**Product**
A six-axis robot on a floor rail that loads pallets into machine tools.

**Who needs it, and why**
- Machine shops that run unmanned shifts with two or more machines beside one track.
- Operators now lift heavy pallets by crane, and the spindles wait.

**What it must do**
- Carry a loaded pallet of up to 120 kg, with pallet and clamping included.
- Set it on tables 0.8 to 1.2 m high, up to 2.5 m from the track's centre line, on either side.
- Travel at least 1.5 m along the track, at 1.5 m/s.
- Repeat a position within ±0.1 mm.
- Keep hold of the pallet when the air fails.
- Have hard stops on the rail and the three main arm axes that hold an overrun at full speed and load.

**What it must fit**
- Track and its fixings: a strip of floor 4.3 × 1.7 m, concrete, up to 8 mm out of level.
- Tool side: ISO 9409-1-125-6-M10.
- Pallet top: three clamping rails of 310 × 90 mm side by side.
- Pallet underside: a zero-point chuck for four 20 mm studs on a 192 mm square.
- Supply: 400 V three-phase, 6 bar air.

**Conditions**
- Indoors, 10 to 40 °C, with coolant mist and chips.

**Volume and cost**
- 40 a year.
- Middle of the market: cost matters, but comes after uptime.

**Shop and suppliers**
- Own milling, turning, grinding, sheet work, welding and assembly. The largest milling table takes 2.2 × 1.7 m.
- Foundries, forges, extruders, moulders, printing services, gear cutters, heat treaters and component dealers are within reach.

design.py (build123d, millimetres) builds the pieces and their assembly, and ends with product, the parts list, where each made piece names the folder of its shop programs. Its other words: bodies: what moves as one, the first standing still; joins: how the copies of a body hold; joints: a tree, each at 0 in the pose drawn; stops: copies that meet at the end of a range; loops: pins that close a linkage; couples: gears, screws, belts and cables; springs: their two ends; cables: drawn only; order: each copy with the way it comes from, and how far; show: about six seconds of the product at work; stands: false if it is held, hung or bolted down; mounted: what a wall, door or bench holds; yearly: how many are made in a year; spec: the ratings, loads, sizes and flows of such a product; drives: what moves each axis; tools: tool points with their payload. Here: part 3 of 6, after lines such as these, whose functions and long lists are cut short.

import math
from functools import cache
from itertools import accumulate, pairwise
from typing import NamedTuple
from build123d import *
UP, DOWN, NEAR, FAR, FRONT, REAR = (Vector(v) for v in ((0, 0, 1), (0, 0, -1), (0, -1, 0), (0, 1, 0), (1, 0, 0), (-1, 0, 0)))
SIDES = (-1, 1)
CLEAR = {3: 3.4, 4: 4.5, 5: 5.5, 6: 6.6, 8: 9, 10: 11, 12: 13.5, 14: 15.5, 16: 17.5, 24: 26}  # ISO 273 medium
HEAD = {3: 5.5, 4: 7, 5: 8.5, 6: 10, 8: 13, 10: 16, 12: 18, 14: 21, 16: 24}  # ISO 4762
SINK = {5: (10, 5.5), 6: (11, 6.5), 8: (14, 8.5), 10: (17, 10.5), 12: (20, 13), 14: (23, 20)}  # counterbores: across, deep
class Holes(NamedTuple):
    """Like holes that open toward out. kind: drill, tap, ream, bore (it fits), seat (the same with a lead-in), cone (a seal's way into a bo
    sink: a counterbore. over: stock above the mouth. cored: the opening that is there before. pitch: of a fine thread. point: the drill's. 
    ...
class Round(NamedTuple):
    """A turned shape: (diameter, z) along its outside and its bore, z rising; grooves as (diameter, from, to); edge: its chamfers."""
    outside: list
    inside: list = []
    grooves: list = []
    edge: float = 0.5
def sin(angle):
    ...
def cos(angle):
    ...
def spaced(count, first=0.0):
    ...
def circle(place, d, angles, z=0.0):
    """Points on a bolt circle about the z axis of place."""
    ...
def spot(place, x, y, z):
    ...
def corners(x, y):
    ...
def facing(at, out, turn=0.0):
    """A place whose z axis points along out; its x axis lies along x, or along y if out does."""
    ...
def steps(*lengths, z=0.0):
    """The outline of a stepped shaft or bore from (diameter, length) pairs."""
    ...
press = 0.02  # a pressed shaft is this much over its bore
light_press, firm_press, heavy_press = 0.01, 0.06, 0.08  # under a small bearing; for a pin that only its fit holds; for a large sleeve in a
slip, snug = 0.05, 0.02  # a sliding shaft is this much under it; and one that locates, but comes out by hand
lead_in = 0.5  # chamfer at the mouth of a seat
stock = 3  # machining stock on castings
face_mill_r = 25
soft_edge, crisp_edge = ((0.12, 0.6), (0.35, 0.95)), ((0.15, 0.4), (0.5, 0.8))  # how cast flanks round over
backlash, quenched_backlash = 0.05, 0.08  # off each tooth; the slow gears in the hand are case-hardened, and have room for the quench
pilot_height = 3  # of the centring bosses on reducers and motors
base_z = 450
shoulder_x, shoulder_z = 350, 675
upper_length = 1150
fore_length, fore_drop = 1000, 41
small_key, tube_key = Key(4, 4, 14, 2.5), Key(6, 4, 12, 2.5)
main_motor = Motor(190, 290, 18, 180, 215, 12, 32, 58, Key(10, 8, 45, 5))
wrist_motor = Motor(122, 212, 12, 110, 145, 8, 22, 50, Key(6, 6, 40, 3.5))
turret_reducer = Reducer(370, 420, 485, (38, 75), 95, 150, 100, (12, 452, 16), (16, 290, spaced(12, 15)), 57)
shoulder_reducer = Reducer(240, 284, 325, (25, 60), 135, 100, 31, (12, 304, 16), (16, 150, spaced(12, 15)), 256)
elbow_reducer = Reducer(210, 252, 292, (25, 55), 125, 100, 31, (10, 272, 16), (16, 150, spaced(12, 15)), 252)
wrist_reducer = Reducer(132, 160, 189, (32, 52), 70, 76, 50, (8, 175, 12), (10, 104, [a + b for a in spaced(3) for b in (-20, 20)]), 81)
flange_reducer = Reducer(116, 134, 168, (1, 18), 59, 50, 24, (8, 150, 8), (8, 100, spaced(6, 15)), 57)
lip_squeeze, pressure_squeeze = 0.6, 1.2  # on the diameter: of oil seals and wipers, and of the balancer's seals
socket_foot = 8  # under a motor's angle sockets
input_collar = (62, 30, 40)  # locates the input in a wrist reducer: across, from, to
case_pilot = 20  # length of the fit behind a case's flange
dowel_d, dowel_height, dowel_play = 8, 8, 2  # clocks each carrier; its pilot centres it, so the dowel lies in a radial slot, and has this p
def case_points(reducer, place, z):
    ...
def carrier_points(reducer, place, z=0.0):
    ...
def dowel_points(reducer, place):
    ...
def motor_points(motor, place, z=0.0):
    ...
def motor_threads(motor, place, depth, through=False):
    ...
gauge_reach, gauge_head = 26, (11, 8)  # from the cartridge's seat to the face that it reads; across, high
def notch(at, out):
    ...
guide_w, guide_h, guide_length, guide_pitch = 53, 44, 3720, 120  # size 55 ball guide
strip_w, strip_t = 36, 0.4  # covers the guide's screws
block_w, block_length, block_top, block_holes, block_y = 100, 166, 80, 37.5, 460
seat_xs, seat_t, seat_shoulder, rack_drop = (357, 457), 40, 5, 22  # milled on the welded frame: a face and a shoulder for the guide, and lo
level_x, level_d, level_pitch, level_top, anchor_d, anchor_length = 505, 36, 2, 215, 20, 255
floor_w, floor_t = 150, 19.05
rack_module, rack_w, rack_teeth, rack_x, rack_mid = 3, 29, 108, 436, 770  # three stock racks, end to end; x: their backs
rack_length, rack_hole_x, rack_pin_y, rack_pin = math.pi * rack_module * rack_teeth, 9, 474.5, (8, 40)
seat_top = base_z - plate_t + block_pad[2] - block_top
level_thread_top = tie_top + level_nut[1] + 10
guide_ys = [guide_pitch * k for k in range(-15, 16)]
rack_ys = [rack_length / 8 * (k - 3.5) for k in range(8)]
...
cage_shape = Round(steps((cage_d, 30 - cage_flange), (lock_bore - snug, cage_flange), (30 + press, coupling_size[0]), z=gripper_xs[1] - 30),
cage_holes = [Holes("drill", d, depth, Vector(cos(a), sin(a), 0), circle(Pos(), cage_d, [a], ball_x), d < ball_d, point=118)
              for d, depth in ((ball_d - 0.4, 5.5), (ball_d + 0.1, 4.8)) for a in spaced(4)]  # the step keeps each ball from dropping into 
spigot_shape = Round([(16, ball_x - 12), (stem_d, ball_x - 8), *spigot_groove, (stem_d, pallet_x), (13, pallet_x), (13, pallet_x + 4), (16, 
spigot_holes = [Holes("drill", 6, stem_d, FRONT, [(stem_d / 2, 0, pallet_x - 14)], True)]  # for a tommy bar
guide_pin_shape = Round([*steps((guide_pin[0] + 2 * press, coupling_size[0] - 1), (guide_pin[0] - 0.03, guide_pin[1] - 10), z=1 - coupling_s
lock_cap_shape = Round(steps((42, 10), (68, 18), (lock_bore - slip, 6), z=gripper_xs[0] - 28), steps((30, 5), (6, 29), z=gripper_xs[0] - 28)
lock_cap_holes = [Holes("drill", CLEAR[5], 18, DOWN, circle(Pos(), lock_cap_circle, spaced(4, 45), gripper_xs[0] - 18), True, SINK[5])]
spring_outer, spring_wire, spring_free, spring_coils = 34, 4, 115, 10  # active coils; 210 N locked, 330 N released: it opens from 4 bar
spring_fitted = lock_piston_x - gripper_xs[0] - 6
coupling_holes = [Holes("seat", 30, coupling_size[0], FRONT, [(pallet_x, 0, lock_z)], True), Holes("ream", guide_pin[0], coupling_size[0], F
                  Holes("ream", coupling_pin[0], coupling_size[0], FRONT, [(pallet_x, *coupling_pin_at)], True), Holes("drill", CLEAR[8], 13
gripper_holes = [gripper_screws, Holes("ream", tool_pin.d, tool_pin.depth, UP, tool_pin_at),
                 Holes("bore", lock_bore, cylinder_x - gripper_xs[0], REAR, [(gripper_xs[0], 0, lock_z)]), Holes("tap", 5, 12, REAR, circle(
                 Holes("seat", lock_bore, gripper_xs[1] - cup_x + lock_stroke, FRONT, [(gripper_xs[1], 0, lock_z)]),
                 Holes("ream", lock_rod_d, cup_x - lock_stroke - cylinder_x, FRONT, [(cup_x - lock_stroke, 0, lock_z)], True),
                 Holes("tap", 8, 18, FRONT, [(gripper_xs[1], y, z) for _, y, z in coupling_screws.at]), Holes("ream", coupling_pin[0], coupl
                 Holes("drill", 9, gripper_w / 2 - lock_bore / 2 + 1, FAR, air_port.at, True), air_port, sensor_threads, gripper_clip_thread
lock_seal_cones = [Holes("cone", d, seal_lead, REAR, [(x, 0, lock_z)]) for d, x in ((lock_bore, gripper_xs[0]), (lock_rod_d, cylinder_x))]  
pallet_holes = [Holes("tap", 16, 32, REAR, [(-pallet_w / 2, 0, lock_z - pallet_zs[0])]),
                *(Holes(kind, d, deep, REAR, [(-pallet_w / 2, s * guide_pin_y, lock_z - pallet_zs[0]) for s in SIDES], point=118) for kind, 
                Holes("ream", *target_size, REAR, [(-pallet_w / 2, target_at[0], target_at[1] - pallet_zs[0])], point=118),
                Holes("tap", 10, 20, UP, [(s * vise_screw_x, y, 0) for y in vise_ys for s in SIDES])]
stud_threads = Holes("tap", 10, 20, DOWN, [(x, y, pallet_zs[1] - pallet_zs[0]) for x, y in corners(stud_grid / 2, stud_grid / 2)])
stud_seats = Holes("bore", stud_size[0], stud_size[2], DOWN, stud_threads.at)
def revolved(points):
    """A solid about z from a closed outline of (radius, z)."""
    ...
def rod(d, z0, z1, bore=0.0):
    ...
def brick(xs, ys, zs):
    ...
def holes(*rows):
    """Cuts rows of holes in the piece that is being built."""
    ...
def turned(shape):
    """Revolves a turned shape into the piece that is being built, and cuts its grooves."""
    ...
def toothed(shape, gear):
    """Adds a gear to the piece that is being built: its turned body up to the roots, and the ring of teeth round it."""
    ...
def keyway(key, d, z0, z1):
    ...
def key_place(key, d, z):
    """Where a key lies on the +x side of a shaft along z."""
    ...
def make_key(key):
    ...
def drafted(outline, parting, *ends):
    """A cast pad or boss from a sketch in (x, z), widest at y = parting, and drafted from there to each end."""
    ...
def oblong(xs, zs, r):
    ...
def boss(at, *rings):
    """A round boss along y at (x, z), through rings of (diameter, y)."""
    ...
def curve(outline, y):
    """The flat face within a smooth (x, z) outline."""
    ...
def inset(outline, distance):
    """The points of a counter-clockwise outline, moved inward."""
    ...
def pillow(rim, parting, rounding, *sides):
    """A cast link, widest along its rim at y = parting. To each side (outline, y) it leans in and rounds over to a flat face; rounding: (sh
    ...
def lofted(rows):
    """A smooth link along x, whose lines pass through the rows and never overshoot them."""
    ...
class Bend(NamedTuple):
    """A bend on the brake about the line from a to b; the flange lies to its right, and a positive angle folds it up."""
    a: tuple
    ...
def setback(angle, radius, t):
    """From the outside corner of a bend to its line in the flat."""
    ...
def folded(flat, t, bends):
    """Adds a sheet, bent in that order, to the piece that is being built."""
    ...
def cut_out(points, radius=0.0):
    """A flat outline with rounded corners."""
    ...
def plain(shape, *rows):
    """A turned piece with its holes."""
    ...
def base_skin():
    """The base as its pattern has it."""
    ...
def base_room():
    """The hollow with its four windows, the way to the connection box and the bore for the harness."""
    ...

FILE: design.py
def make_base():
    with BuildPart() as part:
        add(base_skin())
        add(base_room(), mode=Mode.SUBTRACT)
        split(bisect_by=Plane.XY)
        split(bisect_by=Plane(BOX), keep=Keep.BOTTOM)
        add(brick((-400, 400), (tower_ys[0] + 6, 400), (deck_z, tower_top)), mode=Mode.SUBTRACT)
        holes(*base_under_holes, base_drain, foot_holes, *base_top_holes, base_pin_holes, box_threads, base_clamps)
    return part.part


def zero_bracket_flat():
    with BuildSketch() as sketch:
        with BuildLine():
            arc = CenterArc((0, 0), sum(zero_rs) / 2, zero_angles[0], zero_angles[1] - zero_angles[0])
        SlotArc(arc, zero_rs[1] - zero_rs[0])
    return sketch.sketch


def make_zero_bracket():
    with BuildPart() as part:
        extrude(zero_bracket_flat(), zero_t, dir=UP)
        holes(zero_holes)
    return part.part


def make_zero_post():
    with BuildPart() as part:
        Box(*zero_post_size, align=(Align.MAX, Align.CENTER, Align.MIN))
        holes(turret_gauge)
    return part.part


def stop_guide_flat():
    with BuildSketch() as sketch:
        RectangleRounded(*trail_size[:2], 30)
    return sketch.sketch


def stop_slot_outline():
    with BuildSketch() as sketch:
        SlotCenterToCenter(2 * trail_travel, trail_slot, rotation=90)
    return sketch.sketch


def make_stop_guide():
    with BuildPart() as part:
        extrude(stop_guide_flat(), trail_size[2], dir=UP)
        extrude(stop_slot_outline(), trail_size[2], dir=UP, mode=Mode.SUBTRACT)
        holes(trail_holes)
    return part.part


def make_stop_shoe():
    return plain(shoe_shape)


box_setback = setback(90, box_t, box_t)
box_lines = ((box_zs[1] - box_zs[0]) / 2 - box_setback, box_depth - 2 * box_setback)  # the walls' bend lines, and from there to the returns'
box_half = box_w / 2 - box_t  # between the sides, which are welded on all round
box_bends = [Bend((s * box_half, box_mid + s * y), (-s * box_half, box_mid + s * y), 90, box_t, box_t) for y in (sum(box_lines), box_lines[0]) for s in SIDES]


def connection_box_flat():
    with BuildSketch() as sketch:
        with Locations((0, box_mid)):
            Rectangle(2 * box_half, 2 * (sum(box_lines) + box_return - box_setback))
        with Locations((0, tower_opening[2])):
            RectangleRounded(*tower_opening[:2], 25, mode=Mode.SUBTRACT)
        with Locations(box_screws):
            Circle(CLEAR[8] / 2, mode=Mode.SUBTRACT)
    return sketch.sketch


def make_connection_box():
    with BuildPart() as part:
        folded(connection_box_flat(), box_t, box_bends)
        holes(lid_threads)
    return part.part


def box_side_flat():
    return oblong((0, box_depth), box_zs, 2 * box_t)


def make_box_side():
    with BuildPart() as part:
        extrude(box_side_flat(), box_t, dir=UP)
    return part.part


bracket_bends = [Bend((-box_setback, -bracket_size[1] / 2), (-box_setback, bracket_size[1] / 2), 90, box_t, box_t)]


def harness_bracket_flat():
    """x = 0 is the outside of the leg, which is welded to the box's back wall, under its opening."""
    long, wide, leg = bracket_size
    return oblong((-long, leg - 2 * box_setback), (-wide / 2, wide / 2), 6)


def make_harness_bracket():
    with BuildPart() as part:
        folded(harness_bracket_flat(), box_t, bracket_bends)
        holes(saddle_threads)
    return part.part


def box_gasket_flat():
    x, (z0, z1) = box_w / 2, box_zs
    with BuildSketch() as sketch:
        add(oblong((-x, x), (z0 + 2 * box_t, z1 - 2 * box_t), 2))
        add(oblong((gasket_w - x, x - gasket_w), (z0 + box_return - 4, z1 - box_return + 4), 4), mode=Mode.SUBTRACT)
        with Locations(lid_screws):
            Circle(CLEAR[5] / 2, mode=Mode.SUBTRACT)
    return sketch.sketch


def make_box_gasket():
    with BuildPart() as part:
        extrude(box_gasket_flat(), gasket_t, dir=UP)
    return part.part


def box_cover_flat():
    with BuildSketch() as sketch:
        add(oblong((-box_w / 2, box_w / 2), box_zs, 2))
        with Locations(lid_screws):
            Circle(CLEAR[5] / 2, mode=Mode.SUBTRACT)
        with Locations(plug_at):
            RectangleRounded(*plug_window, 3, mode=Mode.SUBTRACT)
        with Locations(socket_at):
            Circle(socket_d / 2, mode=Mode.SUBTRACT)
    return sketch.sketch


def make_box_cover():
    with BuildPart() as part:
        extrude(box_cover_flat(), box_t, dir=UP)
        holes(plug_threads, socket_threads)
    return part.part


# Turret

@cache
def turret_skin():
    shoulder, (motor_at_x, motor_at_y, _) = (shoulder_x, shoulder_z), TURRET_MOTOR.position
    with BuildPart() as part:
        add(pillow(turret_rim, 0, soft_edge, *((inset(turret_rim, rounding), y) for y, rounding in zip((turret_near, turret_far), turret_rounding))))
        with BuildSketch(Plane.YZ):
            with BuildLine():
                Spline(*skirt_profile)
                Polyline(skirt_profile[-1], (0, skirt_profile[-1][1]), (0, ring_z - stock), (skirt_profile[0][0], ring_z - stock), skirt_profile[0])
            make_face()
        revolve(axis=Axis.Z)
        with BuildSketch(Plane.XZ):
            with BuildLine():
                Spline(*bell_profile)
                Polyline(bell_profile[-1], (0, bell_profile[-1][1]), (0, ring_z), (bell_profile[0][0], ring_z), bell_profile[0])
            make_face()
        revolve(axis=Axis((0, 0, 0), DOWN), revolution_arc=180)
        add(pillow(rib_outline, shoulder_face, soft_edge, *((inset(rib_outline, 20), y) for y in (rib_y, shoulder_face + 10))))
        add(drafted(cut_out(lug_outline, 3), -200, lug_y))
        add(boss(shoulder, (collar_ds[0] - 22, collar_y), (collar_ds[0] - 6, collar_y + 8), (collar_ds[0], collar_y + 50), (collar_ds[0] + 4, -10)))
        add(boss(shoulder, (shoulder_boss_ds[0], 30), (shoulder_boss_ds[1], shoulder_motor_y + stock)))
        add(boss(pivot_at, (pivot_boss_d - 30, pivot_face - stock), (pivot_boss_d + 6, -110), (pivot_boss_d + 10, -10)))
        for x, _, z in shoulder_stops:
            add(drafted(oblong((x - 72, x + stop_ear_d / 2), (z - stop_ear_d / 2 - 22 * (x < shoulder_x), z + stop_ear_d / 2), 22), 0, stop_face - stock, 24))
        add(drafted(oblong((motor_at_x - pad_w / 2, motor_at_x + pad_w / 2), (pad_z, turret_motor_z + 8), 10), 10, motor_at_y + pad_w / 2 - 4))
        add(drafted(oblong((-dog_arm_w / 2, dog_arm_w / 2), dog_arm_zs, 10), *dog_arm_ys))
        add(boss(shoulder, (collar_ds[1] + 4, collar_y - 1), (collar_ds[1], shoulder_face - stock)), mode=Mode.SUBTRACT)
    return part.part

@cache
def turret_rooms():
    """The gear chamber with the hollow over it, and the oil chamber of the shoulder."""
    shoulder, (ring, ceiling) = (shoulder_x, shoulder_z), chamber_profile
    with BuildPart() as main:
        extrude(curve(turret_room, turret_far - turret_wall), turret_far - turret_near - 2 * turret_wall, dir=NEAR)
        add(boss(pivot_at, (pivot_boss_d + 10, turret_near), (pivot_boss_d - 26, pivot_face + pivot_depth + 18)), mode=Mode.SUBTRACT)
        add(boss(pivot_at, (50 - 2 * stock, pivot_face - stock), (50 - 2 * stock, 0)))
        extrude(curve(turret_pocket, turret_far - turret_wall - 6), turret_far - shoulder_face - 2 * turret_wall - 6, dir=NEAR)
        add(revolved([(0, ring_z - stock), (ring[0], ring_z - stock), ring, ceiling, (0, ceiling[1])]))
        add(rod(tube_d - 2 * stock, ring_z, tube_zs[1] + 12))
        add(TURRET_MOTOR * revolved([(0, -12), (turret_pilot.cored / 2, -12), (turret_pilot.cored / 2, 12), (pinion_way_d / 2, 12), (pinion_way_d / 2, 90), (0, 90)]))
        extrude(Pos(0, 0, 650) * oblong(hatch_xs, hatch_ys, 45), 70, dir=UP)
        add(boss(port_at, (port_d, 0), (port_d, turret_far)))
    with BuildPart() as oil:
        inner, outer = shoulder_face + shoulder_wall, shoulder_motor_y - shoulder_wall
        add(boss(shoulder, *((d, y) for d, *ys in ((shoulder_reducer.pilot - 2 * stock, shoulder_face - stock, inner), (shoulder_room_d, inner, 20), (shoulder_room_d - 44, outer),
                                                     (main_motor.pilot - 2 * stock, outer, shoulder_motor_y + stock)) for y in ys)))
    return main.part, oil.part


def turret_pad_outline():
    x, y, _ = TURRET_MOTOR.position
    return oblong((x - 195, x + 120), (turret_far + 0.5, y + 135), face_mill_r)


def make_turret():
    with BuildPart() as part:
        add(turret_skin())
        add(turret_rooms(), mode=Mode.SUBTRACT)
        extrude(Pos(0, 0, turret_motor_z) * turret_pad_outline(), 12, dir=UP, mode=Mode.SUBTRACT)
        add(brick((-dog_arm_w, dog_arm_w), (dog_seat_y, dog_arm_ys[1] + 1), (dog_arm_zs[0], dog_housing_z)), mode=Mode.SUBTRACT)
        holes(*turret_under_holes, dog_housing_threads, *turret_near_holes, *turret_far_holes, turret_pilot, *turret_jig_holes, *turret_clamps)
    return part.part


def keyed_gear(shape, gear, key, *rows):
    with BuildPart() as part:
        toothed(shape, gear)
        keyway(key, shape.inside[0][0], shape.outside[0][1], shape.outside[-1][1])
        holes(*rows)
    return part.part


def make_turret_pinion():
    return keyed_gear(turret_pinion_shape, turret_pinion, main_motor.key)


def make_cable_tube():
    return plain(cable_tube_shape)


def make_zero_finger():
    return plain(finger_shape, *finger_holes)


def centred(length, width, r):
    return oblong((-length / 2, length / 2), (-width / 2, width / 2), r)


def dog_housing_outline():
    return centred(*dog_housing_size[:2], 10)


def dog_pocket_outline():
    return centred(slider_length + 2 * crush_size[0] + slider_play, crush_size[1] + slider_play, crush_r)


def dog_slot_outline():
    with BuildSketch() as sketch:
        SlotCenterToCenter(2 * crush_stroke, turret_dog_pin[0] + 1)
    return sketch.sketch


def make_dog_housing():
    """z = 0 is its top."""
    with BuildPart() as part:
        extrude(dog_housing_outline(), dog_housing_size[2], dir=DOWN)
        extrude(dog_pocket_outline(), crush_size[2] + slider_play, dir=DOWN, mode=Mode.SUBTRACT)
        extrude(dog_slot_outline(), dog_housing_size[2], dir=DOWN, mode=Mode.SUBTRACT)
        holes(dog_housing_holes)
    return part.part


def slider_outline():
    return centred(slider_length, crush_size[1], 3)


def make_turret_dog():
    """A slider, whose underside is z = 0, with the pin that meets the buffer."""
    with BuildPart() as part:
        extrude(slider_outline(), crush_size[2])
        with BuildSketch():
            Circle(turret_dog_pin[0] / 2)
        extrude(amount=-turret_dog_pin[1])
    return part.part


def resolver_outline():
    return oblong((-resolver_size[0] / 2, resolver_size[0] / 2), (-resolver_size[1] / 2, resolver_size[1] / 2), 6)


def resolver_pocket():
    return centred(resolver_size[0] - 2 * resolver_rim, resolver_size[1] - 2 * resolver_rim, 10)


def make_resolver_box():
    with BuildPart() as part:
        extrude(resolver_outline(), resolver_size[2])
        extrude(Pos(0, 0, resolver_wall) * resolver_pocket(), resolver_size[2], mode=Mode.SUBTRACT)
        holes(resolver_floor_holes, resolver_lid_threads, spacer_threads, resolver_entries)
    return part.part


def resolver_lid_flat():
    with BuildSketch() as sketch:
        add(resolver_outline())
        with Locations([p[:2] for p in resolver_lid_threads.at]):
            Circle(CLEAR[4] / 2, mode=Mode.SUBTRACT)
    return sketch.sketch


def make_resolver_lid():
    with BuildPart() as part:
        extrude(resolver_lid_flat(), resolver_lid_t, dir=UP)
    return part.part


def resolver_gasket_flat():
    with BuildSketch() as sketch:
        add(resolver_lid_flat())
        add(resolver_pocket(), mode=Mode.SUBTRACT)
    return sketch.sketch


def make_resolver_gasket():
    with BuildPart() as part:
        extrude(resolver_gasket_flat(), gasket_t, dir=UP)
    return part.part


def make_resolver_board():
    with BuildPart() as part:
        Box(*board_size, board_t, align=(Align.CENTER, Align.CENTER, Align.MIN))
        holes(Holes("drill", 3.2, board_t, UP, [(x, y, board_t) for x, y in corners(*board_holes)], True))
    return part.part


# Upper arm

def fork_outline():
    """The slot in which the balancer's eye swings."""
    x, z = crank_at
    with BuildSketch() as sketch:
        Polygon((x - 85, z - 58), (x, z - 20), (x + 125, z + 15), (x + 125, z + 95), (x - 85, z + 95), align=None)
        with Locations(crank_at):
            Circle(fork_r)
    return sketch.sketch


@cache
def upper_arm_skin():
    inner = arm_inner - arm_land
    with BuildPart() as part:
        add(pillow(arm_rim, arm_parting, crisp_edge, (arm_face, arm_outer), (inset(arm_rim, -6), inner)))
        with BuildSketch(Plane.XY):
            with BuildLine():
                Spline(*hub_profile, tangents=[(-0.1, -1), (-1, 0)])
                Polyline(hub_profile[-1], (0, arm_inner + stock), (hub_profile[0][0] - 1, arm_inner + stock), hub_profile[0])
            make_face()
        revolve(axis=Axis.Y)
        add(boss((upper_length, 0), (head_ring_d - 1, inner - 4), (head_ring_d - 2, arm_inner + stock)))
        wide, long, high = arm_pad_size
        for x, z in arm_pads:
            add(drafted(oblong((x - wide / 2, x + wide / 2), (z - long / 2, z + long / 2), wide / 2 - 1), arm_outer + 2, arm_outer - high))
    return part.part


@cache
def upper_arm_room():
    floor = arm_inner - arm_land - arm_wall
    with BuildPart() as part:
        extrude(Plane.XZ.offset(-floor) * cut_out(arm_room, 22), floor - arm_outer - arm_wall, dir=NEAR)
        add(boss((0, 0), (2 * hub_profile[0][0] + 8, floor - 18), (2 * hub_profile[0][0] + 40, floor + 1)), mode=Mode.SUBTRACT)
        add(boss((upper_length, 0), (head_ring_d + 8, floor - 14), (head_ring_d + 30, floor + 1)), mode=Mode.SUBTRACT)
        for x, r, back, top in ((0, shoulder_reducer, shoulder_face, -240), (upper_length, elbow_reducer, elbow_face, arm_outer + arm_wall + 1)):
            add(boss((x, 0), (r.body - 90, top), (r.body - 26, top + 8), (r.body - 20, arm_inner - 30), (r.body - 2 * stock, arm_inner - 24), (r.body - 2 * stock, arm_inner + stock)))
        for x, _, z in dog_threads.at:
            add(boss((x, z), (dog_boss[0], floor - dog_boss[1]), (dog_boss[0] + 14, floor + 1)), mode=Mode.SUBTRACT)
        for x in arm_ports:
            add(boss((x, 0), (arm_port_d, floor - 5), (arm_port_d, arm_inner - arm_land)))
    return part.part


def fork_room():
    with BuildPart() as part:
        extrude(Plane.XZ.offset(-balancer_y - fork_w / 2) * fork_outline(), fork_w, dir=NEAR)
        add(boss(crank_at, (crank_pad_d - 1, crank_pad_y - stock), (crank_pad_d + 1, balancer_y + fork_w / 2 + 1)), mode=Mode.SUBTRACT)
    return part.part


def make_upper_arm():
    with BuildPart() as part:
        add(upper_arm_skin())
        add([upper_arm_room(), fork_room()], mode=Mode.SUBTRACT)
        holes(*arm_inner_holes, *arm_outer_holes, crank_screw_hole, *arm_clamps, arm_pad_threads, arm_pad_clamps)
    return part.part


def make_stop_dog():
    """It has two flats for the spanner."""
    d, high = dog_shape.outside[-1]
    with BuildPart() as part:
        turned(dog_shape)
        for s in SIDES:
            add(brick((-d, d), (s * (d / 2 - dog_flat), s * d), (high - dog_flat_h, high)), mode=Mode.SUBTRACT)
    return part.part


def make_buffer_post():
    return plain(post_shape, *post_holes)


def make_harness_tube():
    d, bore, length = harness_tube
    return make_ring(d, bore, length)


def harness_flange_flat():
    with BuildSketch() as sketch:
        Circle(harness_flange[0] / 2)
        Circle(harness_tube[1] / 2, mode=Mode.SUBTRACT)
        with PolarLocations(harness_flange[1] / 2, 4, 45):
            Circle(CLEAR[6] / 2, mode=Mode.SUBTRACT)
    return sketch.sketch


def make_harness_flange():
    with BuildPart() as part:
        extrude(harness_flange_flat(), harness_flange[2], dir=UP)
    return part.part


def pin_cap_flat():
    a, b, r = cap_size
    big = ((a - r) ** 2 + b * b - r * r) / (2 * (b - r))
    x, y = (a - r) * big / (big - r), r * (big - b) / (big - r)
    with BuildSketch() as sketch:
        with BuildLine():
            for s in SIDES:
                ThreePointArc((s * x, -s * y), (s * a, 0), (s * x, s * y))
                ThreePointArc((s * x, s * y), (0, s * b), (-s * x, s * y))
        make_face()
        with Locations((-math.dist(cap_at, crank_at), 0)):
            Circle(CLEAR[6] / 2, mode=Mode.SUBTRACT)
    return sketch.sketch


def make_pin_cap():
    with BuildPart() as part:
        extrude(pin_cap_flat(), cap_t, dir=UP)
    return part.part


# Balancer

def eye_outline(d, neck, reach):
    with BuildSketch() as sketch:
        Circle(d / 2)
        with Locations((reach / 2, 0)):
            Rectangle(abs(reach), neck)
        fillet(sketch.vertices().filter_by(lambda v: abs(abs(v.Y) - neck / 2) < 0.01 and abs(v.X) < d / 2), 10)
    return sketch.sketch


def make_cylinder_eye():
    with BuildPart() as part:
        extrude(Plane.XZ * eye_outline(eye_d, eye_neck, eye_face), eye_t / 2, both=True)
        holes(*eye_holes, eye_grease)
    return part.part


def make_eye_cover():
    return plain(eye_cover_shape, *eye_cover_holes)


def make_barrel():
    with BuildPart() as part:
        turned(barrel_shape)
        holes(*barrel_holes)
    return part.part


def manifold_outline():
    """Its rear corners lie square to the splayed accumulators."""
    x, z = oil_port
    lean = math.tan(math.radians(splay))
    half = [(manifold_xs[1], manifold_z), (x + (manifold_z - z) * lean, manifold_z), (manifold_xs[0], z - (x - manifold_xs[0]) / lean)]
    return cut_out([*half, *((a, -b) for a, b in half[::-1])])


def manifold_section():
    """A round hub between two wings."""
    with BuildSketch(Plane.YZ) as sketch:
        Rectangle(manifold_t, 2 * manifold_z)
        Circle(manifold_d / 2)
        fillet(sketch.vertices().filter_by(lambda v: abs(abs(v.X) - manifold_t / 2) < 0.01 and abs(v.Y) < manifold_d / 2), 10)
    return sketch.sketch


def make_manifold():
    with BuildPart() as part:
        extrude(Plane.XZ * manifold_outline(), manifold_d / 2, both=True)
        extrude(manifold_section(), manifold_xs[1], dir=FRONT, mode=Mode.INTERSECT)
        holes(*manifold_holes)
    return part.part


def make_gland():
    with BuildPart() as part:
        turned(gland_shape)
        add([rod(*groove) for groove in (*rod_guide_grooves, rod_seal_groove, wiper_groove)], mode=Mode.SUBTRACT)
        holes(*gland_holes)
    return part.part


def make_piston():
    return plain(piston_shape, *piston_holes)


def make_piston_rod():
    return plain(rod_shape, *rod_holes)


def make_rod_eye():
    with BuildPart() as part:
        extrude(Plane.XZ * eye_outline(rod_eye_d, rod_eye_t, -rod_eye_end), rod_eye_t / 2, both=True)
        add(facing((-rod_eye_end, 0, 0), FRONT) * rod(80, 0, cuff + 2, rod_eye_neck), mode=Mode.SUBTRACT)
        add(facing((0, -roller_w / 2, 0), NEAR) * rod(crank_clip[1], 0, crank_clip[2] + 0.15), mode=Mode.SUBTRACT)
        holes(*rod_eye_holes, rod_eye_grease)
    return part.part


def make_pivot_pin():
    return plain(pivot_pin_shape, *pivot_pin_holes)


def make_pivot_washer():
    return plain(pivot_washer_shape)


def make_crank_pin():
    return plain(crank_pin_shape, *crank_pin_holes)


def make_crank_spacer():
    return plain(crank_spacer_shape)


# Forearm

@cache
def forearm_skin():
    elbow, ear = (0, fore_drop), stop_ear_d / 2
    with BuildPart() as scoop:
        extrude(Face(Wire.make_polygon([(scoop_from + 20, elbow_face + 4, -200), (bulge_at[0], elbow_face + 4, -200), (bulge_at[0], -160, -200), (scoop_from - 30, -160, -200)])), 450, dir=UP)
        with BuildSketch(Plane.XY.offset(bulge_at[1])):
            with BuildLine():
                step = Spline(*((bulge_at[0] + r, elbow_face + 5 - y) for r, y in bulge_profile))
                Polyline(step @ 1, (bulge_at[0], (step @ 1).Y), (bulge_at[0], (step @ 0).Y), step @ 0)
            make_face()
        revolve(axis=Axis((bulge_at[0], 0, bulge_at[1]), FAR), mode=Mode.SUBTRACT)
    with BuildPart() as part:
        add(lofted(fore_rows))
        add(scoop.part, mode=Mode.SUBTRACT)
        add(boss(elbow, (elbow_boss_ds[1] - 34, elbow_motor_y + stock), (elbow_boss_ds[1] - 30, 0)))
        add(drafted(oblong((-100, 100), (fore_drop - 100, fore_drop + 100), 20), 10, elbow_motor_y + stock + 1))
        for x, _, z in elbow_stops:
            add(drafted(oblong((x - ear, x + ear), (z - ear - 40 * (z > fore_drop), z + ear), ear - 1), 0, stop_face - stock, 12))
        add(ELBOW_LUG * drafted(oblong((130, elbow_reducer.flange / 2 + gauge_reach + stock), (-14, 14), 5), 0, elbow_gauge_y - 10))
        add(boss(elbow, *elbow_relief), mode=Mode.SUBTRACT)
        add(boss(elbow, (elbow_boss_ds[0], elbow_face - stock), (elbow_boss_ds[0] + 6, -20)))
        add(drafted(oblong(ledge_xs, (10, ledge_z + 6), 12), 0, *ledge_ys))
        for x, y, z in lead_clip_ats:
            add(boss((x, z), (30, y - 12), (22, y + stock)))
        for x in post_xs:
            add(drafted(oblong((x - post_size[0] / 2, x + post_size[0] / 2), (110, dress_z + stock), 4), 0, -post_size[1] / 2, post_size[1] / 2))
    return part.part


@cache
def forearm_room():
    with BuildPart() as part:
        add(lofted(fore_room_rows))
        wide, high, r = gear_room
        extrude(Plane.YZ.offset(fore_rear - stock) * oblong((-wide / 2, wide / 2), (-high / 2, high / 2), r), bulkhead_x - fore_rear, dir=FRONT)
        add(boss((0, fore_drop), (272, -130), (266, -97)), mode=Mode.SUBTRACT)
        add(boss((elbow_stops[0][0], elbow_stops[0][2]), (52, -100), (38, -68)), mode=Mode.SUBTRACT)  # behind the lower post's thread
        add(facing((0, 0, 0), FRONT) * rod(fore_rear_holes[0].cored, bulkhead_x - 8, 0))
        add(facing((0, 0, 0), FRONT) * rod(nose_core_d + 0.4, 635, fore_nose + stock))
        add(boss((0, fore_drop), (elbow_reducer.pilot - 2 * stock, elbow_face - stock), (elbow_reducer.pilot - 2 * stock, elbow_disc_y + stock), (main_motor.pilot + 2, elbow_disc_y + stock), (main_motor.pilot + 2, elbow_motor_y - 40),
                 (main_motor.pilot - 2 * stock, elbow_motor_y - 40), (main_motor.pilot - 2 * stock, elbow_motor_y + stock + 1)))
    return part.part


def ledge_outline():
    return oblong((ledge_xs[0] + 2, ledge_xs[1] + 6), (-195, 150), face_mill_r)


def make_forearm():
    with BuildPart() as part:
        add(forearm_skin())
        add(forearm_room(), mode=Mode.SUBTRACT)
        split(bisect_by=Plane.YZ.offset(fore_rear))
        extrude(Pos(0, 0, ledge_z) * ledge_outline(), 55, dir=UP, mode=Mode.SUBTRACT)
        split(bisect_by=Plane.XY.offset(dress_z), keep=Keep.BOTTOM)
        add(SHELL * rod(shell_d + 20, 0, spigot_length + stock, spigot_d), mode=Mode.SUBTRACT)
        holes(*fore_near_holes, *fore_far_holes, *fore_rear_holes, *fore_nose_holes, dress_threads, holder_threads, *fore_clamps, *fore_jig_holes)
    return part.part


def make_elbow_disc():
    return plain(elbow_disc_shape, elbow_disc_holes)


def make_roll_cover():
    return plain(roll_cover_shape)


def bearing_retainer_flat():
    with BuildSketch() as sketch:
        Circle(retainer_size[0] / 2)
        Circle(retainer_size[1] / 2, mode=Mode.SUBTRACT)
        with PolarLocations(retainer_circle / 2, 4, 45):
            Circle(CLEAR[5] / 2, mode=Mode.SUBTRACT)
    return sketch.sketch


def make_bearing_retainer():
    with BuildPart() as part:
        extrude(bearing_retainer_flat(), retainer_size[2], dir=UP)
    return part.part


def motor_plate_outline():
    wide, high, r = motor_plate_size
    return Plane.YZ.offset(motor_x) * oblong((-wide / 2, wide / 2), (-high / 2, high / 2), r)

def make_motor_plate():
    with BuildPart() as part:
        extrude(motor_plate_outline(), motor_plate_t, dir=FRONT)
        holes(*motor_plate_holes)
    return part.part


def make_wrist_gear(axis):
    return keyed_gear(wrist_gear_shapes[axis], wrist_gear, shaft_keys[axis], puller_threads)


def make_wrist_pinion(axis):
    return keyed_gear(wrist_pinion_shapes[axis], wrist_pinion, wrist_motor.key)


def make_steady_bush():
    return plain(steady_shape)


def make_wrist_shaft(axis):
    (z0, z1), d, key = shaft_xs[axis], shaft_ds[axis], shaft_keys[axis]
    with BuildPart() as part:
        turned(shaft_shapes[axis])
        add([key_place(key, d, z) * make_key(key) for z in key_xs[axis]], mode=Mode.SUBTRACT)
        if axis in needle_seats:
            seat, length = needle_seats[axis]
            add([rod(seat, z0, z0 + length), rod(seat, z1 - length, z1)], mode=Mode.SUBTRACT)
    return part.part


dress_setback = setback(90, dress_t, dress_t)
dress_lines = (dress_xs[0] + dress_setback, dress_xs[1] - dress_setback)
dress_bends = [Bend((x, -s * dress_w / 2), (x, s * dress_w / 2), -90, dress_t, dress_t) for x, s in zip(dress_lines, SIDES)]
junction_points = [(junction_at[0] + x, junction_at[1] + y) for x, y in corners(*junction_screws)]
valve_points = [(valve_at[0] + s * valve_screws, valve_at[1]) for s in SIDES]


def dress_plate_flat():
    with BuildSketch() as sketch:
        add(oblong(tuple(x + s * (drop - dress_setback) for x, s, drop in zip(dress_lines, SIDES, dress_drops)), (-dress_w / 2, dress_w / 2), 8))
        (x, y, _), (d, _, length) = FORE_TUBE.position, harness_tube
        add(cut_out([(x - 2 * d, 0), (x + 2 * d, 0), (x + d / 2, y + length), (x - d / 2, y + length)], 8))
        for thread, points in ((8, [p[:2] for p in dress_threads.at]), (5, junction_points + valve_points)):
            with Locations(points):
                Circle(CLEAR[thread] / 2, mode=Mode.SUBTRACT)
    return sketch.sketch


def make_dress_plate():
    with BuildPart() as part:
        folded(dress_plate_flat(), dress_t, dress_bends)
    return part.part


guard_setback = setback(90, guard_t, guard_t)
guard_bends = [Bend((-guard_setback, guard_leg[0]), (-guard_setback, guard_leg[1]), 90, guard_t, guard_t)]


def motor_guard_flat():
    """x = 0 lies on the motor plate; the leg stands up against it."""
    with BuildSketch() as sketch:
        add(oblong((-guard_length, -3 * guard_t - 2), (-guard_w / 2, guard_leg[1]), 3))
        with Locations((-30, guard_leg[0])):
            Rectangle(30 + guard_leg[2] - guard_z - 2 * guard_setback, guard_leg[1] - guard_leg[0], align=Align.MIN)
        with Locations([(z - guard_z - 2 * guard_setback, y) for y, z in guard_screws]):
            Circle(CLEAR[6] / 2, mode=Mode.SUBTRACT)
    return sketch.sketch


def make_motor_guard():
    with BuildPart() as part:
        folded(motor_guard_flat(), guard_t, guard_bends)
    return part.part


def holder_outline():
    with BuildSketch(Plane.XZ) as sketch:
        with BuildLine():
            Polyline((-holder_r, holder_rise), (-holder_r, 0), (holder_r, 0), (holder_r, holder_rise))
            ThreePointArc((holder_r, holder_rise), (0, holder_rise + holder_r), (-holder_r, holder_rise))
        make_face()
    return sketch.sketch


def make_hose_holder():
    with BuildPart() as part:
        extrude(holder_outline(), holder_t / 2, both=True)
        outer, inner, deep = holder_ring
        add(facing((0, -holder_t / 2, holder_rise), FAR) * rod(outer, 0, deep, inner), mode=Mode.SUBTRACT)
        holes(*holder_holes)
    return part.part


def make_nose_shell():
    length = shell_end - fore_nose + spigot_length
    with BuildPart() as part:
        with BuildSketch(Plane.YZ):
            for wall, mode in ((0, Mode.ADD), (shell_t, Mode.SUBTRACT)):
                with Locations((0, length - wall)):
                    RectangleRounded(shell_d - 2 * wall, 3 * length, shell_r - wall, align=(Align.CENTER, Align.MAX), mode=mode)
            with Locations((shell_mouth / 2, 0.5)):
                Rectangle(shell_d, length, align=Align.MIN, mode=Mode.INTERSECT)
        revolve(axis=Axis.Z, revolution_arc=180)
        split(bisect_by=Plane.YZ.offset(-0.15), keep=Keep.BOTTOM)
        holes(*[Holes("drill", CLEAR[4], 6, Vector(cos(a), sin(a), 0), circle(Pos(), shell_d, [a], shell_screw_z), True, (9, 1)) for a in shell_screw_angles])
    return part.part


# Wrist

@cache
def wrist_body_skin():
    with BuildPart() as part:
        add(lofted(neck_rows))
        add(boss((0, 0), (head_d - 3, -head_y - stock), (head_d, 0), (head_d - 3, head_y + stock)))
        add(drafted(oblong((wrist_rear - stock + 0.5, wrist_rear + roll_gauge.depth), (50, roll_gauge_z + 8), 2), 0, -9, 9))
    return part.part


@cache
def wrist_body_room():
    with BuildPart() as part:
        add(facing((0, 0, 0), FRONT, 45) * rod(neck_room_d, wrist_rear - stock, -22))
        add(boss((0, 0), (neck_room_d, -head_y - stock), (neck_room_d, 26)))
    return part.part


def make_wrist_body():
    with BuildPart() as part:
        add(wrist_body_skin())
        add(wrist_body_room(), mode=Mode.SUBTRACT)
        holes(*wrist_rear_holes, *wrist_near_holes, *wrist_far_holes, roll_gauge)
    return part.part


def gear_cover_outline(r=gear_cover_r):
    with BuildSketch() as sketch:
        with Locations((transfer_span, 0)):
            SlotCenterToCenter(transfer_x, 2 * r)
    return sketch.sketch


@cache
def swing_housing_skin():
    with BuildPart() as part:
        add(lofted(hand_rows))
        add(boss((0, 0), (cheek_ds[0], cheek_near - cheek_stock), (cheek_ds[0] + 4, 0)))
        add(boss((0, 0), (cheek_ds[1] + 4, 0), (cheek_ds[1], cheek_far - 6), (cheek_ds[1] - 14, cheek_far + stock)))
        add(drafted(gear_cover_outline(gear_cover_r + 3), 20, cheek_far + stock + 0.5))
        x, across, reach = hand_boss
        add(drafted(oblong((x - across / 2, x + across / 2), (-reach, -60), 10), 0, -24, 24))
    return part.part


def fork_gap():
    """The neck swings here; the bridge is a wedge that lets it come round to 122 degrees."""
    apex, reach = bridge_gap / sin(bridge_angle), 128
    tip = apex + reach / math.tan(math.radians(bridge_angle))
    return drafted(cut_out([(-reach, -reach), (tip, -reach), (apex + 1, 0), (tip, reach), (-reach, reach)], 6), 0, -fork_y, fork_y)


@cache
def swing_housing_rooms():
    with BuildPart() as gap:
        add(fork_gap())
        add(boss((0, 0), (hand_near_holes[1].cored, cheek_near - cheek_stock), (hand_near_holes[1].cored, 0), (hand_far_holes[0].cored, 0), (hand_far_holes[0].cored, cheek_far + stock + 1)))
    return gap.part, facing((0, 0, 0), FRONT) * rod(hand_face_holes[1].cored, hand_face - hand_face_holes[1].depth - 1, hand_face + stock)


def make_swing_housing():
    with BuildPart() as part:
        add(swing_housing_skin())
        add(swing_housing_rooms(), mode=Mode.SUBTRACT)
        split(bisect_by=Plane.XZ.offset(-cheek_far))
        holes(*hand_near_holes, *hand_far_holes, *hand_face_holes, hand_clamps)
    return part.part


def gear_cover_rim():
    with BuildSketch() as sketch:
        add(gear_cover_outline())
        add(oblong((transfer_x, flange_gauge_x + 10), (-tongue_w / 2, tongue_w / 2), 6))
        fillet(sketch.vertices().filter_by(lambda v: abs(abs(v.Y) - tongue_w / 2) < 0.01 and v.X < transfer_x + gear_cover_r), 10)
    return sketch.sketch


def make_gear_cover():
    with BuildPart() as part:
        extrude(gear_cover_rim(), gear_cover_t)
        chamfer(part.edges().group_by(Axis.Z)[-1], 1)
        extrude(gear_cover_outline(gear_cover_room[0]), gear_cover_room[1], mode=Mode.SUBTRACT)
        holes(*gear_cover_holes)
    return part.part


def wrist_cap_section():
    """Half of it: from the rim, over the rounded edge, to the crown, and back through the room for the reducer."""
    (rim, z0), (edge, z1), (_, z2) = wrist_cap_crown
    mouth = wrist_cap_room[0][0] / 2
    with BuildSketch(Plane.XZ) as sketch:
        with BuildLine():
            TangentArc((rim / 2, z0), (edge / 2, z1), tangent=(0, 1))
            TangentArc((0, z2), (edge / 2, z1), tangent=(1, 0))
            Polyline((0, z2), (0, wrist_cap_room[-1][1]), *((d / 2, z) for d, z in wrist_cap_room[:0:-1]), (mouth, lead_in), (mouth + lead_in, 0), (rim / 2, 0), (rim / 2, z0))
        make_face()
    return sketch.sketch


def make_wrist_cap():
    with BuildPart() as part:
        revolve(wrist_cap_section(), Axis.Z)
        holes(*wrist_cap_screws)
    return part.part


def make_quill():
    return plain(quill_shape)


def make_cartridge():
    return plain(cartridge_shape)


def make_cross_shaft():
    with BuildPart() as part:
        add(rod(shaft_ds[6] + light_press, *cross_ys))
        add([key_place(small_key, shaft_ds[6], z) * make_key(small_key) for z in cross_key_ys], mode=Mode.SUBTRACT)
    return part.part


def make_transfer_gear():
    return keyed_gear(transfer_shape, transfer_gear, small_key)


def make_idler_gear():
    with BuildPart() as part:
        toothed(idler_shape, idler_gear)
    return part.part


def make_idler_pin():
    return plain(idler_pin_shape)


def make_tool_flange():
    return plain(tool_flange_shape, *tool_flange_holes)


# Gripper and pallet

def gripper_side():
    (x0, x1), (z1, z0), c = gripper_xs, gripper_zs, gripper_chamfer
    return cut_out([(x0, z0), (x1, z0), (x1, z1 - c), (x1 - c, z1), (x0 + c / 2, z1), (x0, z1 - c / 2)])


def gripper_slot_outline(slot):
    x, z, length, width, _ = slot
    with BuildSketch(Plane.XZ.offset(gripper_w / 2)) as sketch:
        with Locations((x, z)):
            SlotOverall(length, width)
    return sketch.sketch


def gripper_seam_outline(seam):
    (x, *zs), wide = seam, gripper_seam_size[0]
    return Plane.XZ.offset(gripper_w / 2) * oblong((x - wide / 2, x + wide / 2), tuple(zs), wide / 2 - 0.1)


def sensor_bay_outline():
    x, _, z = sensor_bay
    return Plane.XZ.offset(-gripper_w / 2) * oblong((x, gripper_xs[1] + 12), (z, gripper_zs[1] - 12), 10)


def make_gripper_body():
    with BuildPart() as part:
        extrude(Plane.XZ * gripper_side(), gripper_w / 2, both=True)
        add(rod(gripper_boss_d, gripper_zs[0], 0))
        add(rod(tool_pilot - slip, 0, gripper_pilot_h))
        for slot in gripper_slots:
            extrude(gripper_slot_outline(slot), slot[-1], dir=FAR, mode=Mode.SUBTRACT)
        for seam in gripper_seams:
            extrude(gripper_seam_outline(seam), gripper_seam_size[1], dir=FAR, mode=Mode.SUBTRACT)
        extrude(sensor_bay_outline(), gripper_w / 2 - sensor_bay[1], dir=NEAR, mode=Mode.SUBTRACT)
        holes(*gripper_holes, *lock_seal_cones)
    return part.part


def coupling_outline():
    _, wide, high = coupling_size
    return Plane.YZ.offset(gripper_xs[1]) * oblong((-wide / 2, gripper_w / 2), (lock_z - high / 2, lock_z + high / 2), 6)


def make_coupling_plate():
    with BuildPart() as part:
        extrude(coupling_outline(), coupling_size[0], dir=FRONT)
        holes(*coupling_holes)
    return part.part


def make_ball_cage():
    return plain(cage_shape, *cage_holes)


def make_lock_cup():
    return plain(cup_shape, *cup_holes)


def make_lock_piston():
    return plain(lock_piston_shape, *lock_piston_holes)


def make_lock_cap():
    return plain(lock_cap_shape, *lock_cap_holes)


def make_lock_spring():
    with BuildPart() as part:
        add(rod(spring_outer, 0, spring_fitted, spring_outer - 2 * spring_wire))
    return part.part


def make_pallet_spigot():
    return plain(spigot_shape, *spigot_holes)


def make_guide_pin():
    return plain(guide_pin_shape)


def pallet_outline():
    with BuildSketch() as sketch:
        Rectangle(pallet_w, pallet_w)
        chamfer(sketch.vertices(), pallet_corner)
    return sketch.sketch


def make_pallet():
    with BuildPart() as part:
        extrude(pallet_outline(), pallet_zs[0] - pallet_zs[1], dir=DOWN)
        holes(*pallet_holes, stud_threads, stud_seats)
    return part.part


def make_workpiece(size):
    with BuildPart() as part:
        Box(*size, align=(Align.CENTER, Align.CENTER, Align.MIN))
    return part.part


# Bought parts

BUTTON = {4: (7.6, 2.2), 5: (9.5, 2.75), 6: (10.5, 3.3)}  # ISO 7380 heads


def hexagon(across, z0, z1):
    return Solid.extrude(Face(Wire.make_polygon(circle(Pos(), across / cos(30), spaced(6), z0))), UP * (z1 - z0))


@cache
def make_screw(name):
    standard, size = name.split(" M")
    d, length = map(int, size.split("x"))
    shank = [(0, -length), (d / 2 - 0.5, -length), (d / 2, 0.5 - length), (d / 2, 0)]
    with BuildPart() as part:
        if standard == "ISO4762":
            add(revolved([*shank, (HEAD[d] / 2, 0), (HEAD[d] / 2, 0.9 * d), (HEAD[d] / 2 - 0.1 * d, d), (0, d)]))
            add(hexagon(0.8 * d, 0.45 * d, d), mode=Mode.SUBTRACT)
        elif standard == "ISO7380":
            across, high = BUTTON[d]
            add(revolved([*shank, (across / 2, 0), (across / 2, 0.2 * high), (0.38 * across, 0.7 * high), (0.22 * across, high), (0, high)]))
            add(hexagon(0.6 * d, 0.3 * high, high), mode=Mode.SUBTRACT)
        else:
            add(revolved([*shank, (0, 0)]))
            if standard == "ISO4017":
                add(hexagon(1.5 * d, 0, 0.625 * d))
            elif standard == "ISO4026":
                add(hexagon(0.5 * d, -0.4 * d, 0), mode=Mode.SUBTRACT)
    return part.part


def make_ring(outer, bore, width):
    with BuildPart() as part:
        add(rod(outer, 0, width, bore))
    return part.part


def make_slotted_bush():
    with BuildPart() as part:
        add(rod(guide_bush[0] + press, 0, guide_bush[1]))
        with BuildSketch():
            SlotOverall(guide_pin[0] + bush_slot, guide_pin[0])
        extrude(amount=guide_bush[1], mode=Mode.SUBTRACT)
    return part.part


def make_nut(d, across, high):
    with BuildPart() as part:
        add(hexagon(across, 0, high))
        add(rod(d, 0, high), mode=Mode.SUBTRACT)
    return part.part


def make_shaft_seal(outer, shaft, width):
    """Its rubber jacket is over size, and its lip under."""
    return plain(Round(steps((outer + 0.2, width)), [(shaft + 4, 0), (shaft + 4, width / 2), (shaft - lip_squeeze, 0.75 * width), (shaft + 4, width)], edge=0))


def make_dowel(d, length):
    return plain(Round(steps((d, length)), edge=d / 10))


def make_locating_pin(pin):
    """A hardened pin with a tapered lead-in; with a land, a sword pin, which is relieved along x."""
    d, proud = pin.head, pin.length - pin.depth
    with BuildPart() as part:
        turned(Round([(d, 0), (d, proud - 0.3 * pin.d), (d - 0.2 * pin.d, proud)], edge=0))
        if pin.land:
            x, y = d / 3, d * d / (2 * d - 3 * pin.land)
            extrude(cut_out([(x, 0), (0, y), (-x, 0), (0, -y)]), proud, dir=UP, mode=Mode.INTERSECT)
        turned(Round(steps((pin.d + press, pin.depth), z=-pin.depth)))
    return part.part


def make_bearing(bore, outer, width):
    """Its inner and its outer ring."""
    race = bore + 0.32 * (outer - bore)
    return make_ring(race, bore, width), make_ring(outer, race + 0.1, width)


def make_o_ring(bore, cord):
    with BuildPart() as part:
        Torus((bore + cord) / 2, cord / 2)
    return part.part


def make_ball():
    with BuildPart() as part:
        Sphere(ball_d / 2)
    return part.part


def make_buffer(d, length, stud):
    """A bonded buffer on its M12 stud."""
    return plain(Round([(12, -stud), (12, 0), (d, 0), (d, length - 5), (d - 10, length)], edge=0))


def make_crush_block():
    """Its cells run along x"""
    with BuildPart() as part:
        extrude(centred(*crush_size[:2], crush_r), crush_size[2])
    return part.part


def make_levelling_screw():
    with BuildPart() as part:
        turned(Round(steps((level_d, level_thread_top - floor_t), (54, level_top - 25 - level_thread_top), z=floor_t)))
        add(hexagon(46, level_top - 25, level_top))
        add(rod(anchor_d + 1, 0, level_top), mode=Mode.SUBTRACT)
    return part.part


def guide_section(play=0.0):
    half = [(guide_w / 2, 0), (guide_w / 2, 12), (guide_w / 2 - 6, 18), (guide_w / 2 - 6, 24), (guide_w / 2, 30), (guide_w / 2, guide_h - 4), (guide_w / 2 - 4, guide_h)]
    half = [(x + play, z + play * (z > 35)) for x, z in half]
    return Plane.XZ * cut_out([*half, *((-x, z) for x, z in half[::-1])])


guide_holes = Holes("drill", CLEAR[14], guide_h, UP, [(0, y, guide_h) for y in guide_ys], True, SINK[14])
block_threads = Holes("tap", 12, 19, UP, [(x, y, block_top) for x, y in corners(block_holes, block_holes)])
rack_holes = Holes("drill", CLEAR[8], rack_w, UP, [(rack_hole_x, y, rack_w) for y in rack_ys], True, SINK[8])
rack_pin_holes = Holes("ream", rack_pin[0], rack_w, UP, [(rack_hole_x, s * rack_pin_y, rack_w) for s in SIDES], True)


def make_guide_rail():
    with BuildPart() as part:
        extrude(guide_section(), guide_length / 2, both=True)
        holes(guide_holes)
        add(brick((-strip_w / 2, strip_w / 2), (-guide_length, guide_length), (guide_h - strip_t, guide_h)), mode=Mode.SUBTRACT)
    return part.part


def make_guide_strip():
    with BuildPart() as part:
        add(brick((-strip_w / 2, strip_w / 2), (-guide_length / 2, guide_length / 2), (guide_h - strip_t, guide_h)))
    return part.part


def make_guide_block():
    with BuildPart() as part:
        add(brick((-block_w / 2, block_w / 2), (-block_length / 2, block_length / 2), (13, block_top)))
        extrude(guide_section(0.05), block_length, both=True, mode=Mode.SUBTRACT)
        holes(block_threads)
    return part.part


def make_rack():
    """It begins and ends in the middle of a gap."""
    pitch, line = math.pi * rack_module, rack_w - rack_module
    half = lambda x: (pitch / 2 - backlash) / 2 + (line - x) * math.tan(math.radians(20))
    root, end = line - 1.25 * rack_module, rack_length / 2
    teeth = [(x, (k + 0.5) * pitch - end + s * half(x)) for k in range(rack_teeth) for x, s in ((root, -1), (rack_w, -1), (rack_w, 1), (root, 1))]
    with BuildPart() as part:
        extrude(Face(Wire.make_polygon([(0, -end), (root, -end), *teeth, (root, end), (0, end)])), rack_w, dir=UP)
        holes(rack_holes, rack_pin_holes)
    return part.part


def make_rail_pinion():
    return keyed_gear(Round(steps((rail_pinion.tip, rack_w), pinion_hub), steps((output_d - press, rack_w + pinion_hub[1]))), rail_pinion, output_key)


pinion_z = seat_top - rack_drop - base_z
output_thread = Holes("tap", 12, 28, DOWN, [(0, 0, pinion_z + 0.5)])
gearbox_foot_holes = Holes("drill", CLEAR[10], gearbox_foot[1], UP, [(x, y, gearbox_foot[1]) for x, y in corners(*gearbox_holes)], True)
gearbox_motor_threads = motor_threads(wrist_motor, GEARBOX.inverse() * RAIL_MOTOR, 14)


def make_gearbox():
    half, flange = gearbox_w / 2, wrist_motor.square / 2
    with BuildPart() as part:
        extrude(oblong((-half, half), (-gearbox_foot[0] / 2, gearbox_foot[0] / 2), 8), gearbox_foot[1])
        turned(Round(steps((gearbox_nose - slip, gearbox_reach), (gearbox_w - 4, gearbox_axis_z + half - 6), (70, 20), z=-gearbox_reach), edge=3))
        add(facing((0, 0, gearbox_axis_z), REAR) * rod(96, 0, gearbox_neck))
        extrude(Plane.YZ.offset(-gearbox_neck) * oblong((-flange, flange), (gearbox_axis_z - flange, gearbox_axis_z + flange), 6), 20)
        with BuildSketch():
            with Locations(corners(*gearbox_holes)):
                SlotCenterToCenter(2 * mesh_travel, gearbox_foot_holes.d)
        extrude(amount=gearbox_foot[1], mode=Mode.SUBTRACT)
        mouth = [(-gearbox_neck, 0, gearbox_axis_z)]
        holes(gearbox_motor_threads, Holes("recess", wrist_motor.pilot, pilot_height + 1, REAR, mouth), Holes("recess", 40.1, gearbox_neck - 17, REAR, mouth))
        add([rod(32.1, -20, 90), rod(60.1, -50.05, -19.95), rod(50.1, -gearbox_reach, -50)], mode=Mode.SUBTRACT)
    return part.part


def shaft_key(key, d, z):
    add(key_place(key, d, z) * make_key(key))


def make_gearbox_output():
    shoulder = pinion_z + rack_w + pinion_hub[1]
    with BuildPart() as part:
        add([rod(output_d, output_thread.at[0][2], shoulder), rod(50, shoulder, -50), rod(60, -50, -20), rod(32, -20, 88)])
        shaft_key(output_key, output_d, (pinion_z + shoulder) / 2)
        holes(output_thread)
    return part.part


def socket(motor):
    """The bore in a reducer's input for the motor's shaft."""
    add(rod(motor.shaft, 0, motor.shaft_length + 1), mode=Mode.SUBTRACT)
    keyway(motor.key, motor.shaft, 0, motor.shaft_length + 1)


def make_gearbox_input():
    with BuildPart() as part:
        add(rod(40, 5, gearbox_neck - 17.05))
        socket(wrist_motor)
    return part.part

def motor_sockets(m):
    """Power with brake, and resolver: across, and the middle of each foot's top."""
    return [(d, Vector(s * 0.15 * m.square, m.square / 2 + socket_foot, -share * m.length)) for d, s, share in ((40 if m is main_motor else 28, -1, 0.3), (24, 1, 0.52))]


def plug_reach(d):
    return 2.5 * d


def plug_place(m, k, turn):
    """On a foot, z outward; unturned, x and the plug point to the motor's back."""
    return Plane(motor_sockets(m)[k][1], DOWN, FAR).location * Rot(0, 0, turn)


def make_motor_plug(d):
    """A swivelling angle socket with its mated plug, M40 or M23."""
    with BuildPart() as part:
        add(rod(d, 0, d + 6))
        add(facing((0, 0, d / 2 + 4), FRONT) * revolved([(0, 0), *((a / 2, z) for a, z in steps((d - 4, d), (d + 2, 0.6 * d), (d - 3, plug_reach(d) - 1.6 * d))), (0, plug_reach(d))]))
    return part.part


def make_motor(m):
    """Housing, rotor, stator, brake, resolver and bearing."""
    half, room, air = m.square / 2, 0.8 * m.square, 0.45 * m.square
    z = lambda share: -share * m.length
    with BuildPart() as housing:
        extrude(oblong((-half, half), (-half, half), 3), -m.length)
        corner = m.circle / 2 * cos(45) - HEAD[m.thread] / 2 - 2
        for x, y in corners(1, 1):
            extrude(Pos(0, 0, -m.flange) * oblong((x * corner, x * m.square), (y * corner, y * m.square), 6), m.length, dir=DOWN, mode=Mode.SUBTRACT)
        add([rod(m.pilot - slip, 0, pilot_height), rod(0.3 * m.square, -m.length - 15, -m.length), *(facing(at, NEAR) * rod(d, 0, at.Y - half) for d, at in motor_sockets(m))])
        outline = [(m.shaft + 0.1, pilot_height), (m.shaft + 0.1, z(0.03)), (2 * m.shaft, z(0.03)), (2 * m.shaft, z(0.1)), (room, z(0.1)), (room, z(0.64)), (2 * m.shaft, z(0.64)), (2 * m.shaft, z(0.71)),
                   (0.7 * m.square, z(0.71)), (0.7 * m.square, z(0.86)), (air, z(0.86)), (air, z(0.97))]
        add(revolved([(0, pilot_height), *((d / 2, h) for d, h in outline), (0, z(0.97))]), mode=Mode.SUBTRACT)
        holes(Holes("drill", CLEAR[m.thread], m.flange, UP, motor_points(m, Pos()), True))
    with BuildPart() as rotor:
        add([rod(m.shaft, z(0.96), m.shaft_length), rod(air - 1, z(0.58), z(0.16)), rod(m.shaft + 8, z(0.64) + 0.05, z(0.1) - 0.05)])
        shaft_key(m.key, m.shaft, m.shaft_length - 4 - m.key.length / 2)
    rings = ((room, air, 0.62, 0.12), (0.7 * m.square, m.shaft + 1, 0.86, 0.72), (air, m.shaft + 1, 0.95, 0.88))
    return housing.part, rotor.part, *(Part() + rod(d, z(a), z(b), bore) for d, bore, a, b in rings), make_ring(2 * m.shaft, m.shaft + 0.06, 0.07 * m.length)


def bearing_zs(r):
    """Where a reducer's seal and its two main bearings begin, and their width."""
    deep = min(r.length, r.flange_z[1] + case_pilot) if r.bore < 40 and r.length > 100 else r.length
    width = round(deep / 6)
    front = r.flange_z[1] + 1 if r is flange_reducer else 12
    return 5, front, deep - width - 3, width


def case_holes(r, side=0):
    """The holes in a case's flange, seen from the carrier's side (0) or from behind (1)."""
    (z0, z1), thread = r.flange_z, r.case_screws[0]
    return Holes("drill", CLEAR[thread], z1 - z0, UP if side else DOWN, case_points(r, Pos(), r.flange_z[side]), True, SINK[thread] if r is flange_reducer else ())


def carrier_holes(r):
    thread = r.carrier_screws[0]
    if r is wrist_reducer:
        return Holes("drill", CLEAR[thread], r.length, UP, carrier_points(r, Pos(), r.length), True, (SINK[thread][0], 14))
    return Holes("tap", thread, 1.5 * thread + 2, DOWN, carrier_points(r, Pos()))


def case_notch(r, angle, z):
    return [notch(circle(Pos(), r.flange, [angle], z)[0], Vector(cos(angle), sin(angle), 0))]


# By the flange's size. Each lies under its cartridge with the finger over the post, the upper arm upright, the forearm square to it and the wrist unrolled
zero_notches = {turret_reducer.flange: case_notch(turret_reducer, finger_angle, zero_read_z),
                shoulder_reducer.flange: case_notch(shoulder_reducer, shoulder_gauge_angle - 90, shoulder_face - shoulder_gauge_y),
                elbow_reducer.flange: case_notch(elbow_reducer, elbow_gauge_angle - 90, elbow_face - elbow_gauge_y),
                wrist_reducer.flange: [notch(spot(ROLL_REDUCER.inverse(), roll_face - 4, 0, roll_gauge_z), DOWN)]}


def make_reducer(r):
    """Case with its ring of pins, carrier with its cranks and discs, main bearing and lip seal."""
    (z0, z1), (seal, front, back, width) = r.flange_z, bearing_zs(r)
    race, closed = r.carrier + 0.6 * (r.body - r.carrier), back + width + 3 < r.length
    rear = [(r.body - 34, z1 + case_pilot), (r.body - 34, r.length - 12), (r.body - 100, r.length)] if closed else []
    outside = [*[(r.body - slip, 4), (r.body - slip, z0)] * (z0 > 4), (r.flange, z0), (r.flange, z1), (r.body - slip, z1), (r.body - slip, back + width + 3), *rear]
    with BuildPart() as case:
        turned(Round(outside, steps((r.carrier + 1, back + width + 1 + 2 * (not closed) - outside[0][1]), *[(r.body - 110, r.length - back - width - 9)] * closed, z=outside[0][1])))
        add([rod(race, front, back + width), rod(r.carrier + 10, seal, seal + 5)], mode=Mode.SUBTRACT)
        holes(case_holes(r), *zero_notches.get(r.flange, []))
        if r is elbow_reducer:
            holes(*elbow_ports, *(Holes("drill", 5, (r.flange - r.carrier) / 2, h.out, h.at, True) for h in elbow_ports))
    with BuildPart() as carrier:
        add(rod(r.pilot - slip, -pilot_height, 0))
        add([rod(r.carrier, 0, back + width if closed else r.length), rod(race - 1, front + width + 0.05, back - 0.05), *[rod(r.body - 112, 0, r.length - 20)] * closed])
        add(facing(dowel_points(r, Pos())[0], DOWN) * make_dowel(dowel_d - press, dowel_height).moved(Pos(0, 0, -1)))
        add(rod(r.bore, -pilot_height * (r is not flange_reducer) + 3 * (r is flange_reducer), r.length), mode=Mode.SUBTRACT)
        if r is turret_reducer:
            add([rod(r.bore + 12.1, centre_gear.z0 - 40.05, centre_gear.z0 - 19.95), Pos(drain_at) * rod(drain_d, 0, r.length)], mode=Mode.SUBTRACT)
        if r is wrist_reducer:
            add(rod(input_collar[0] + 0.1, input_collar[1] - 0.05, input_collar[2] + 0.05), mode=Mode.SUBTRACT)
        holes(carrier_holes(r))
    return case.part, carrier.part, make_ring(race, r.carrier + 0.06, width), make_ring(r.carrier + 10, r.carrier - 2 * lip_squeeze, 5)
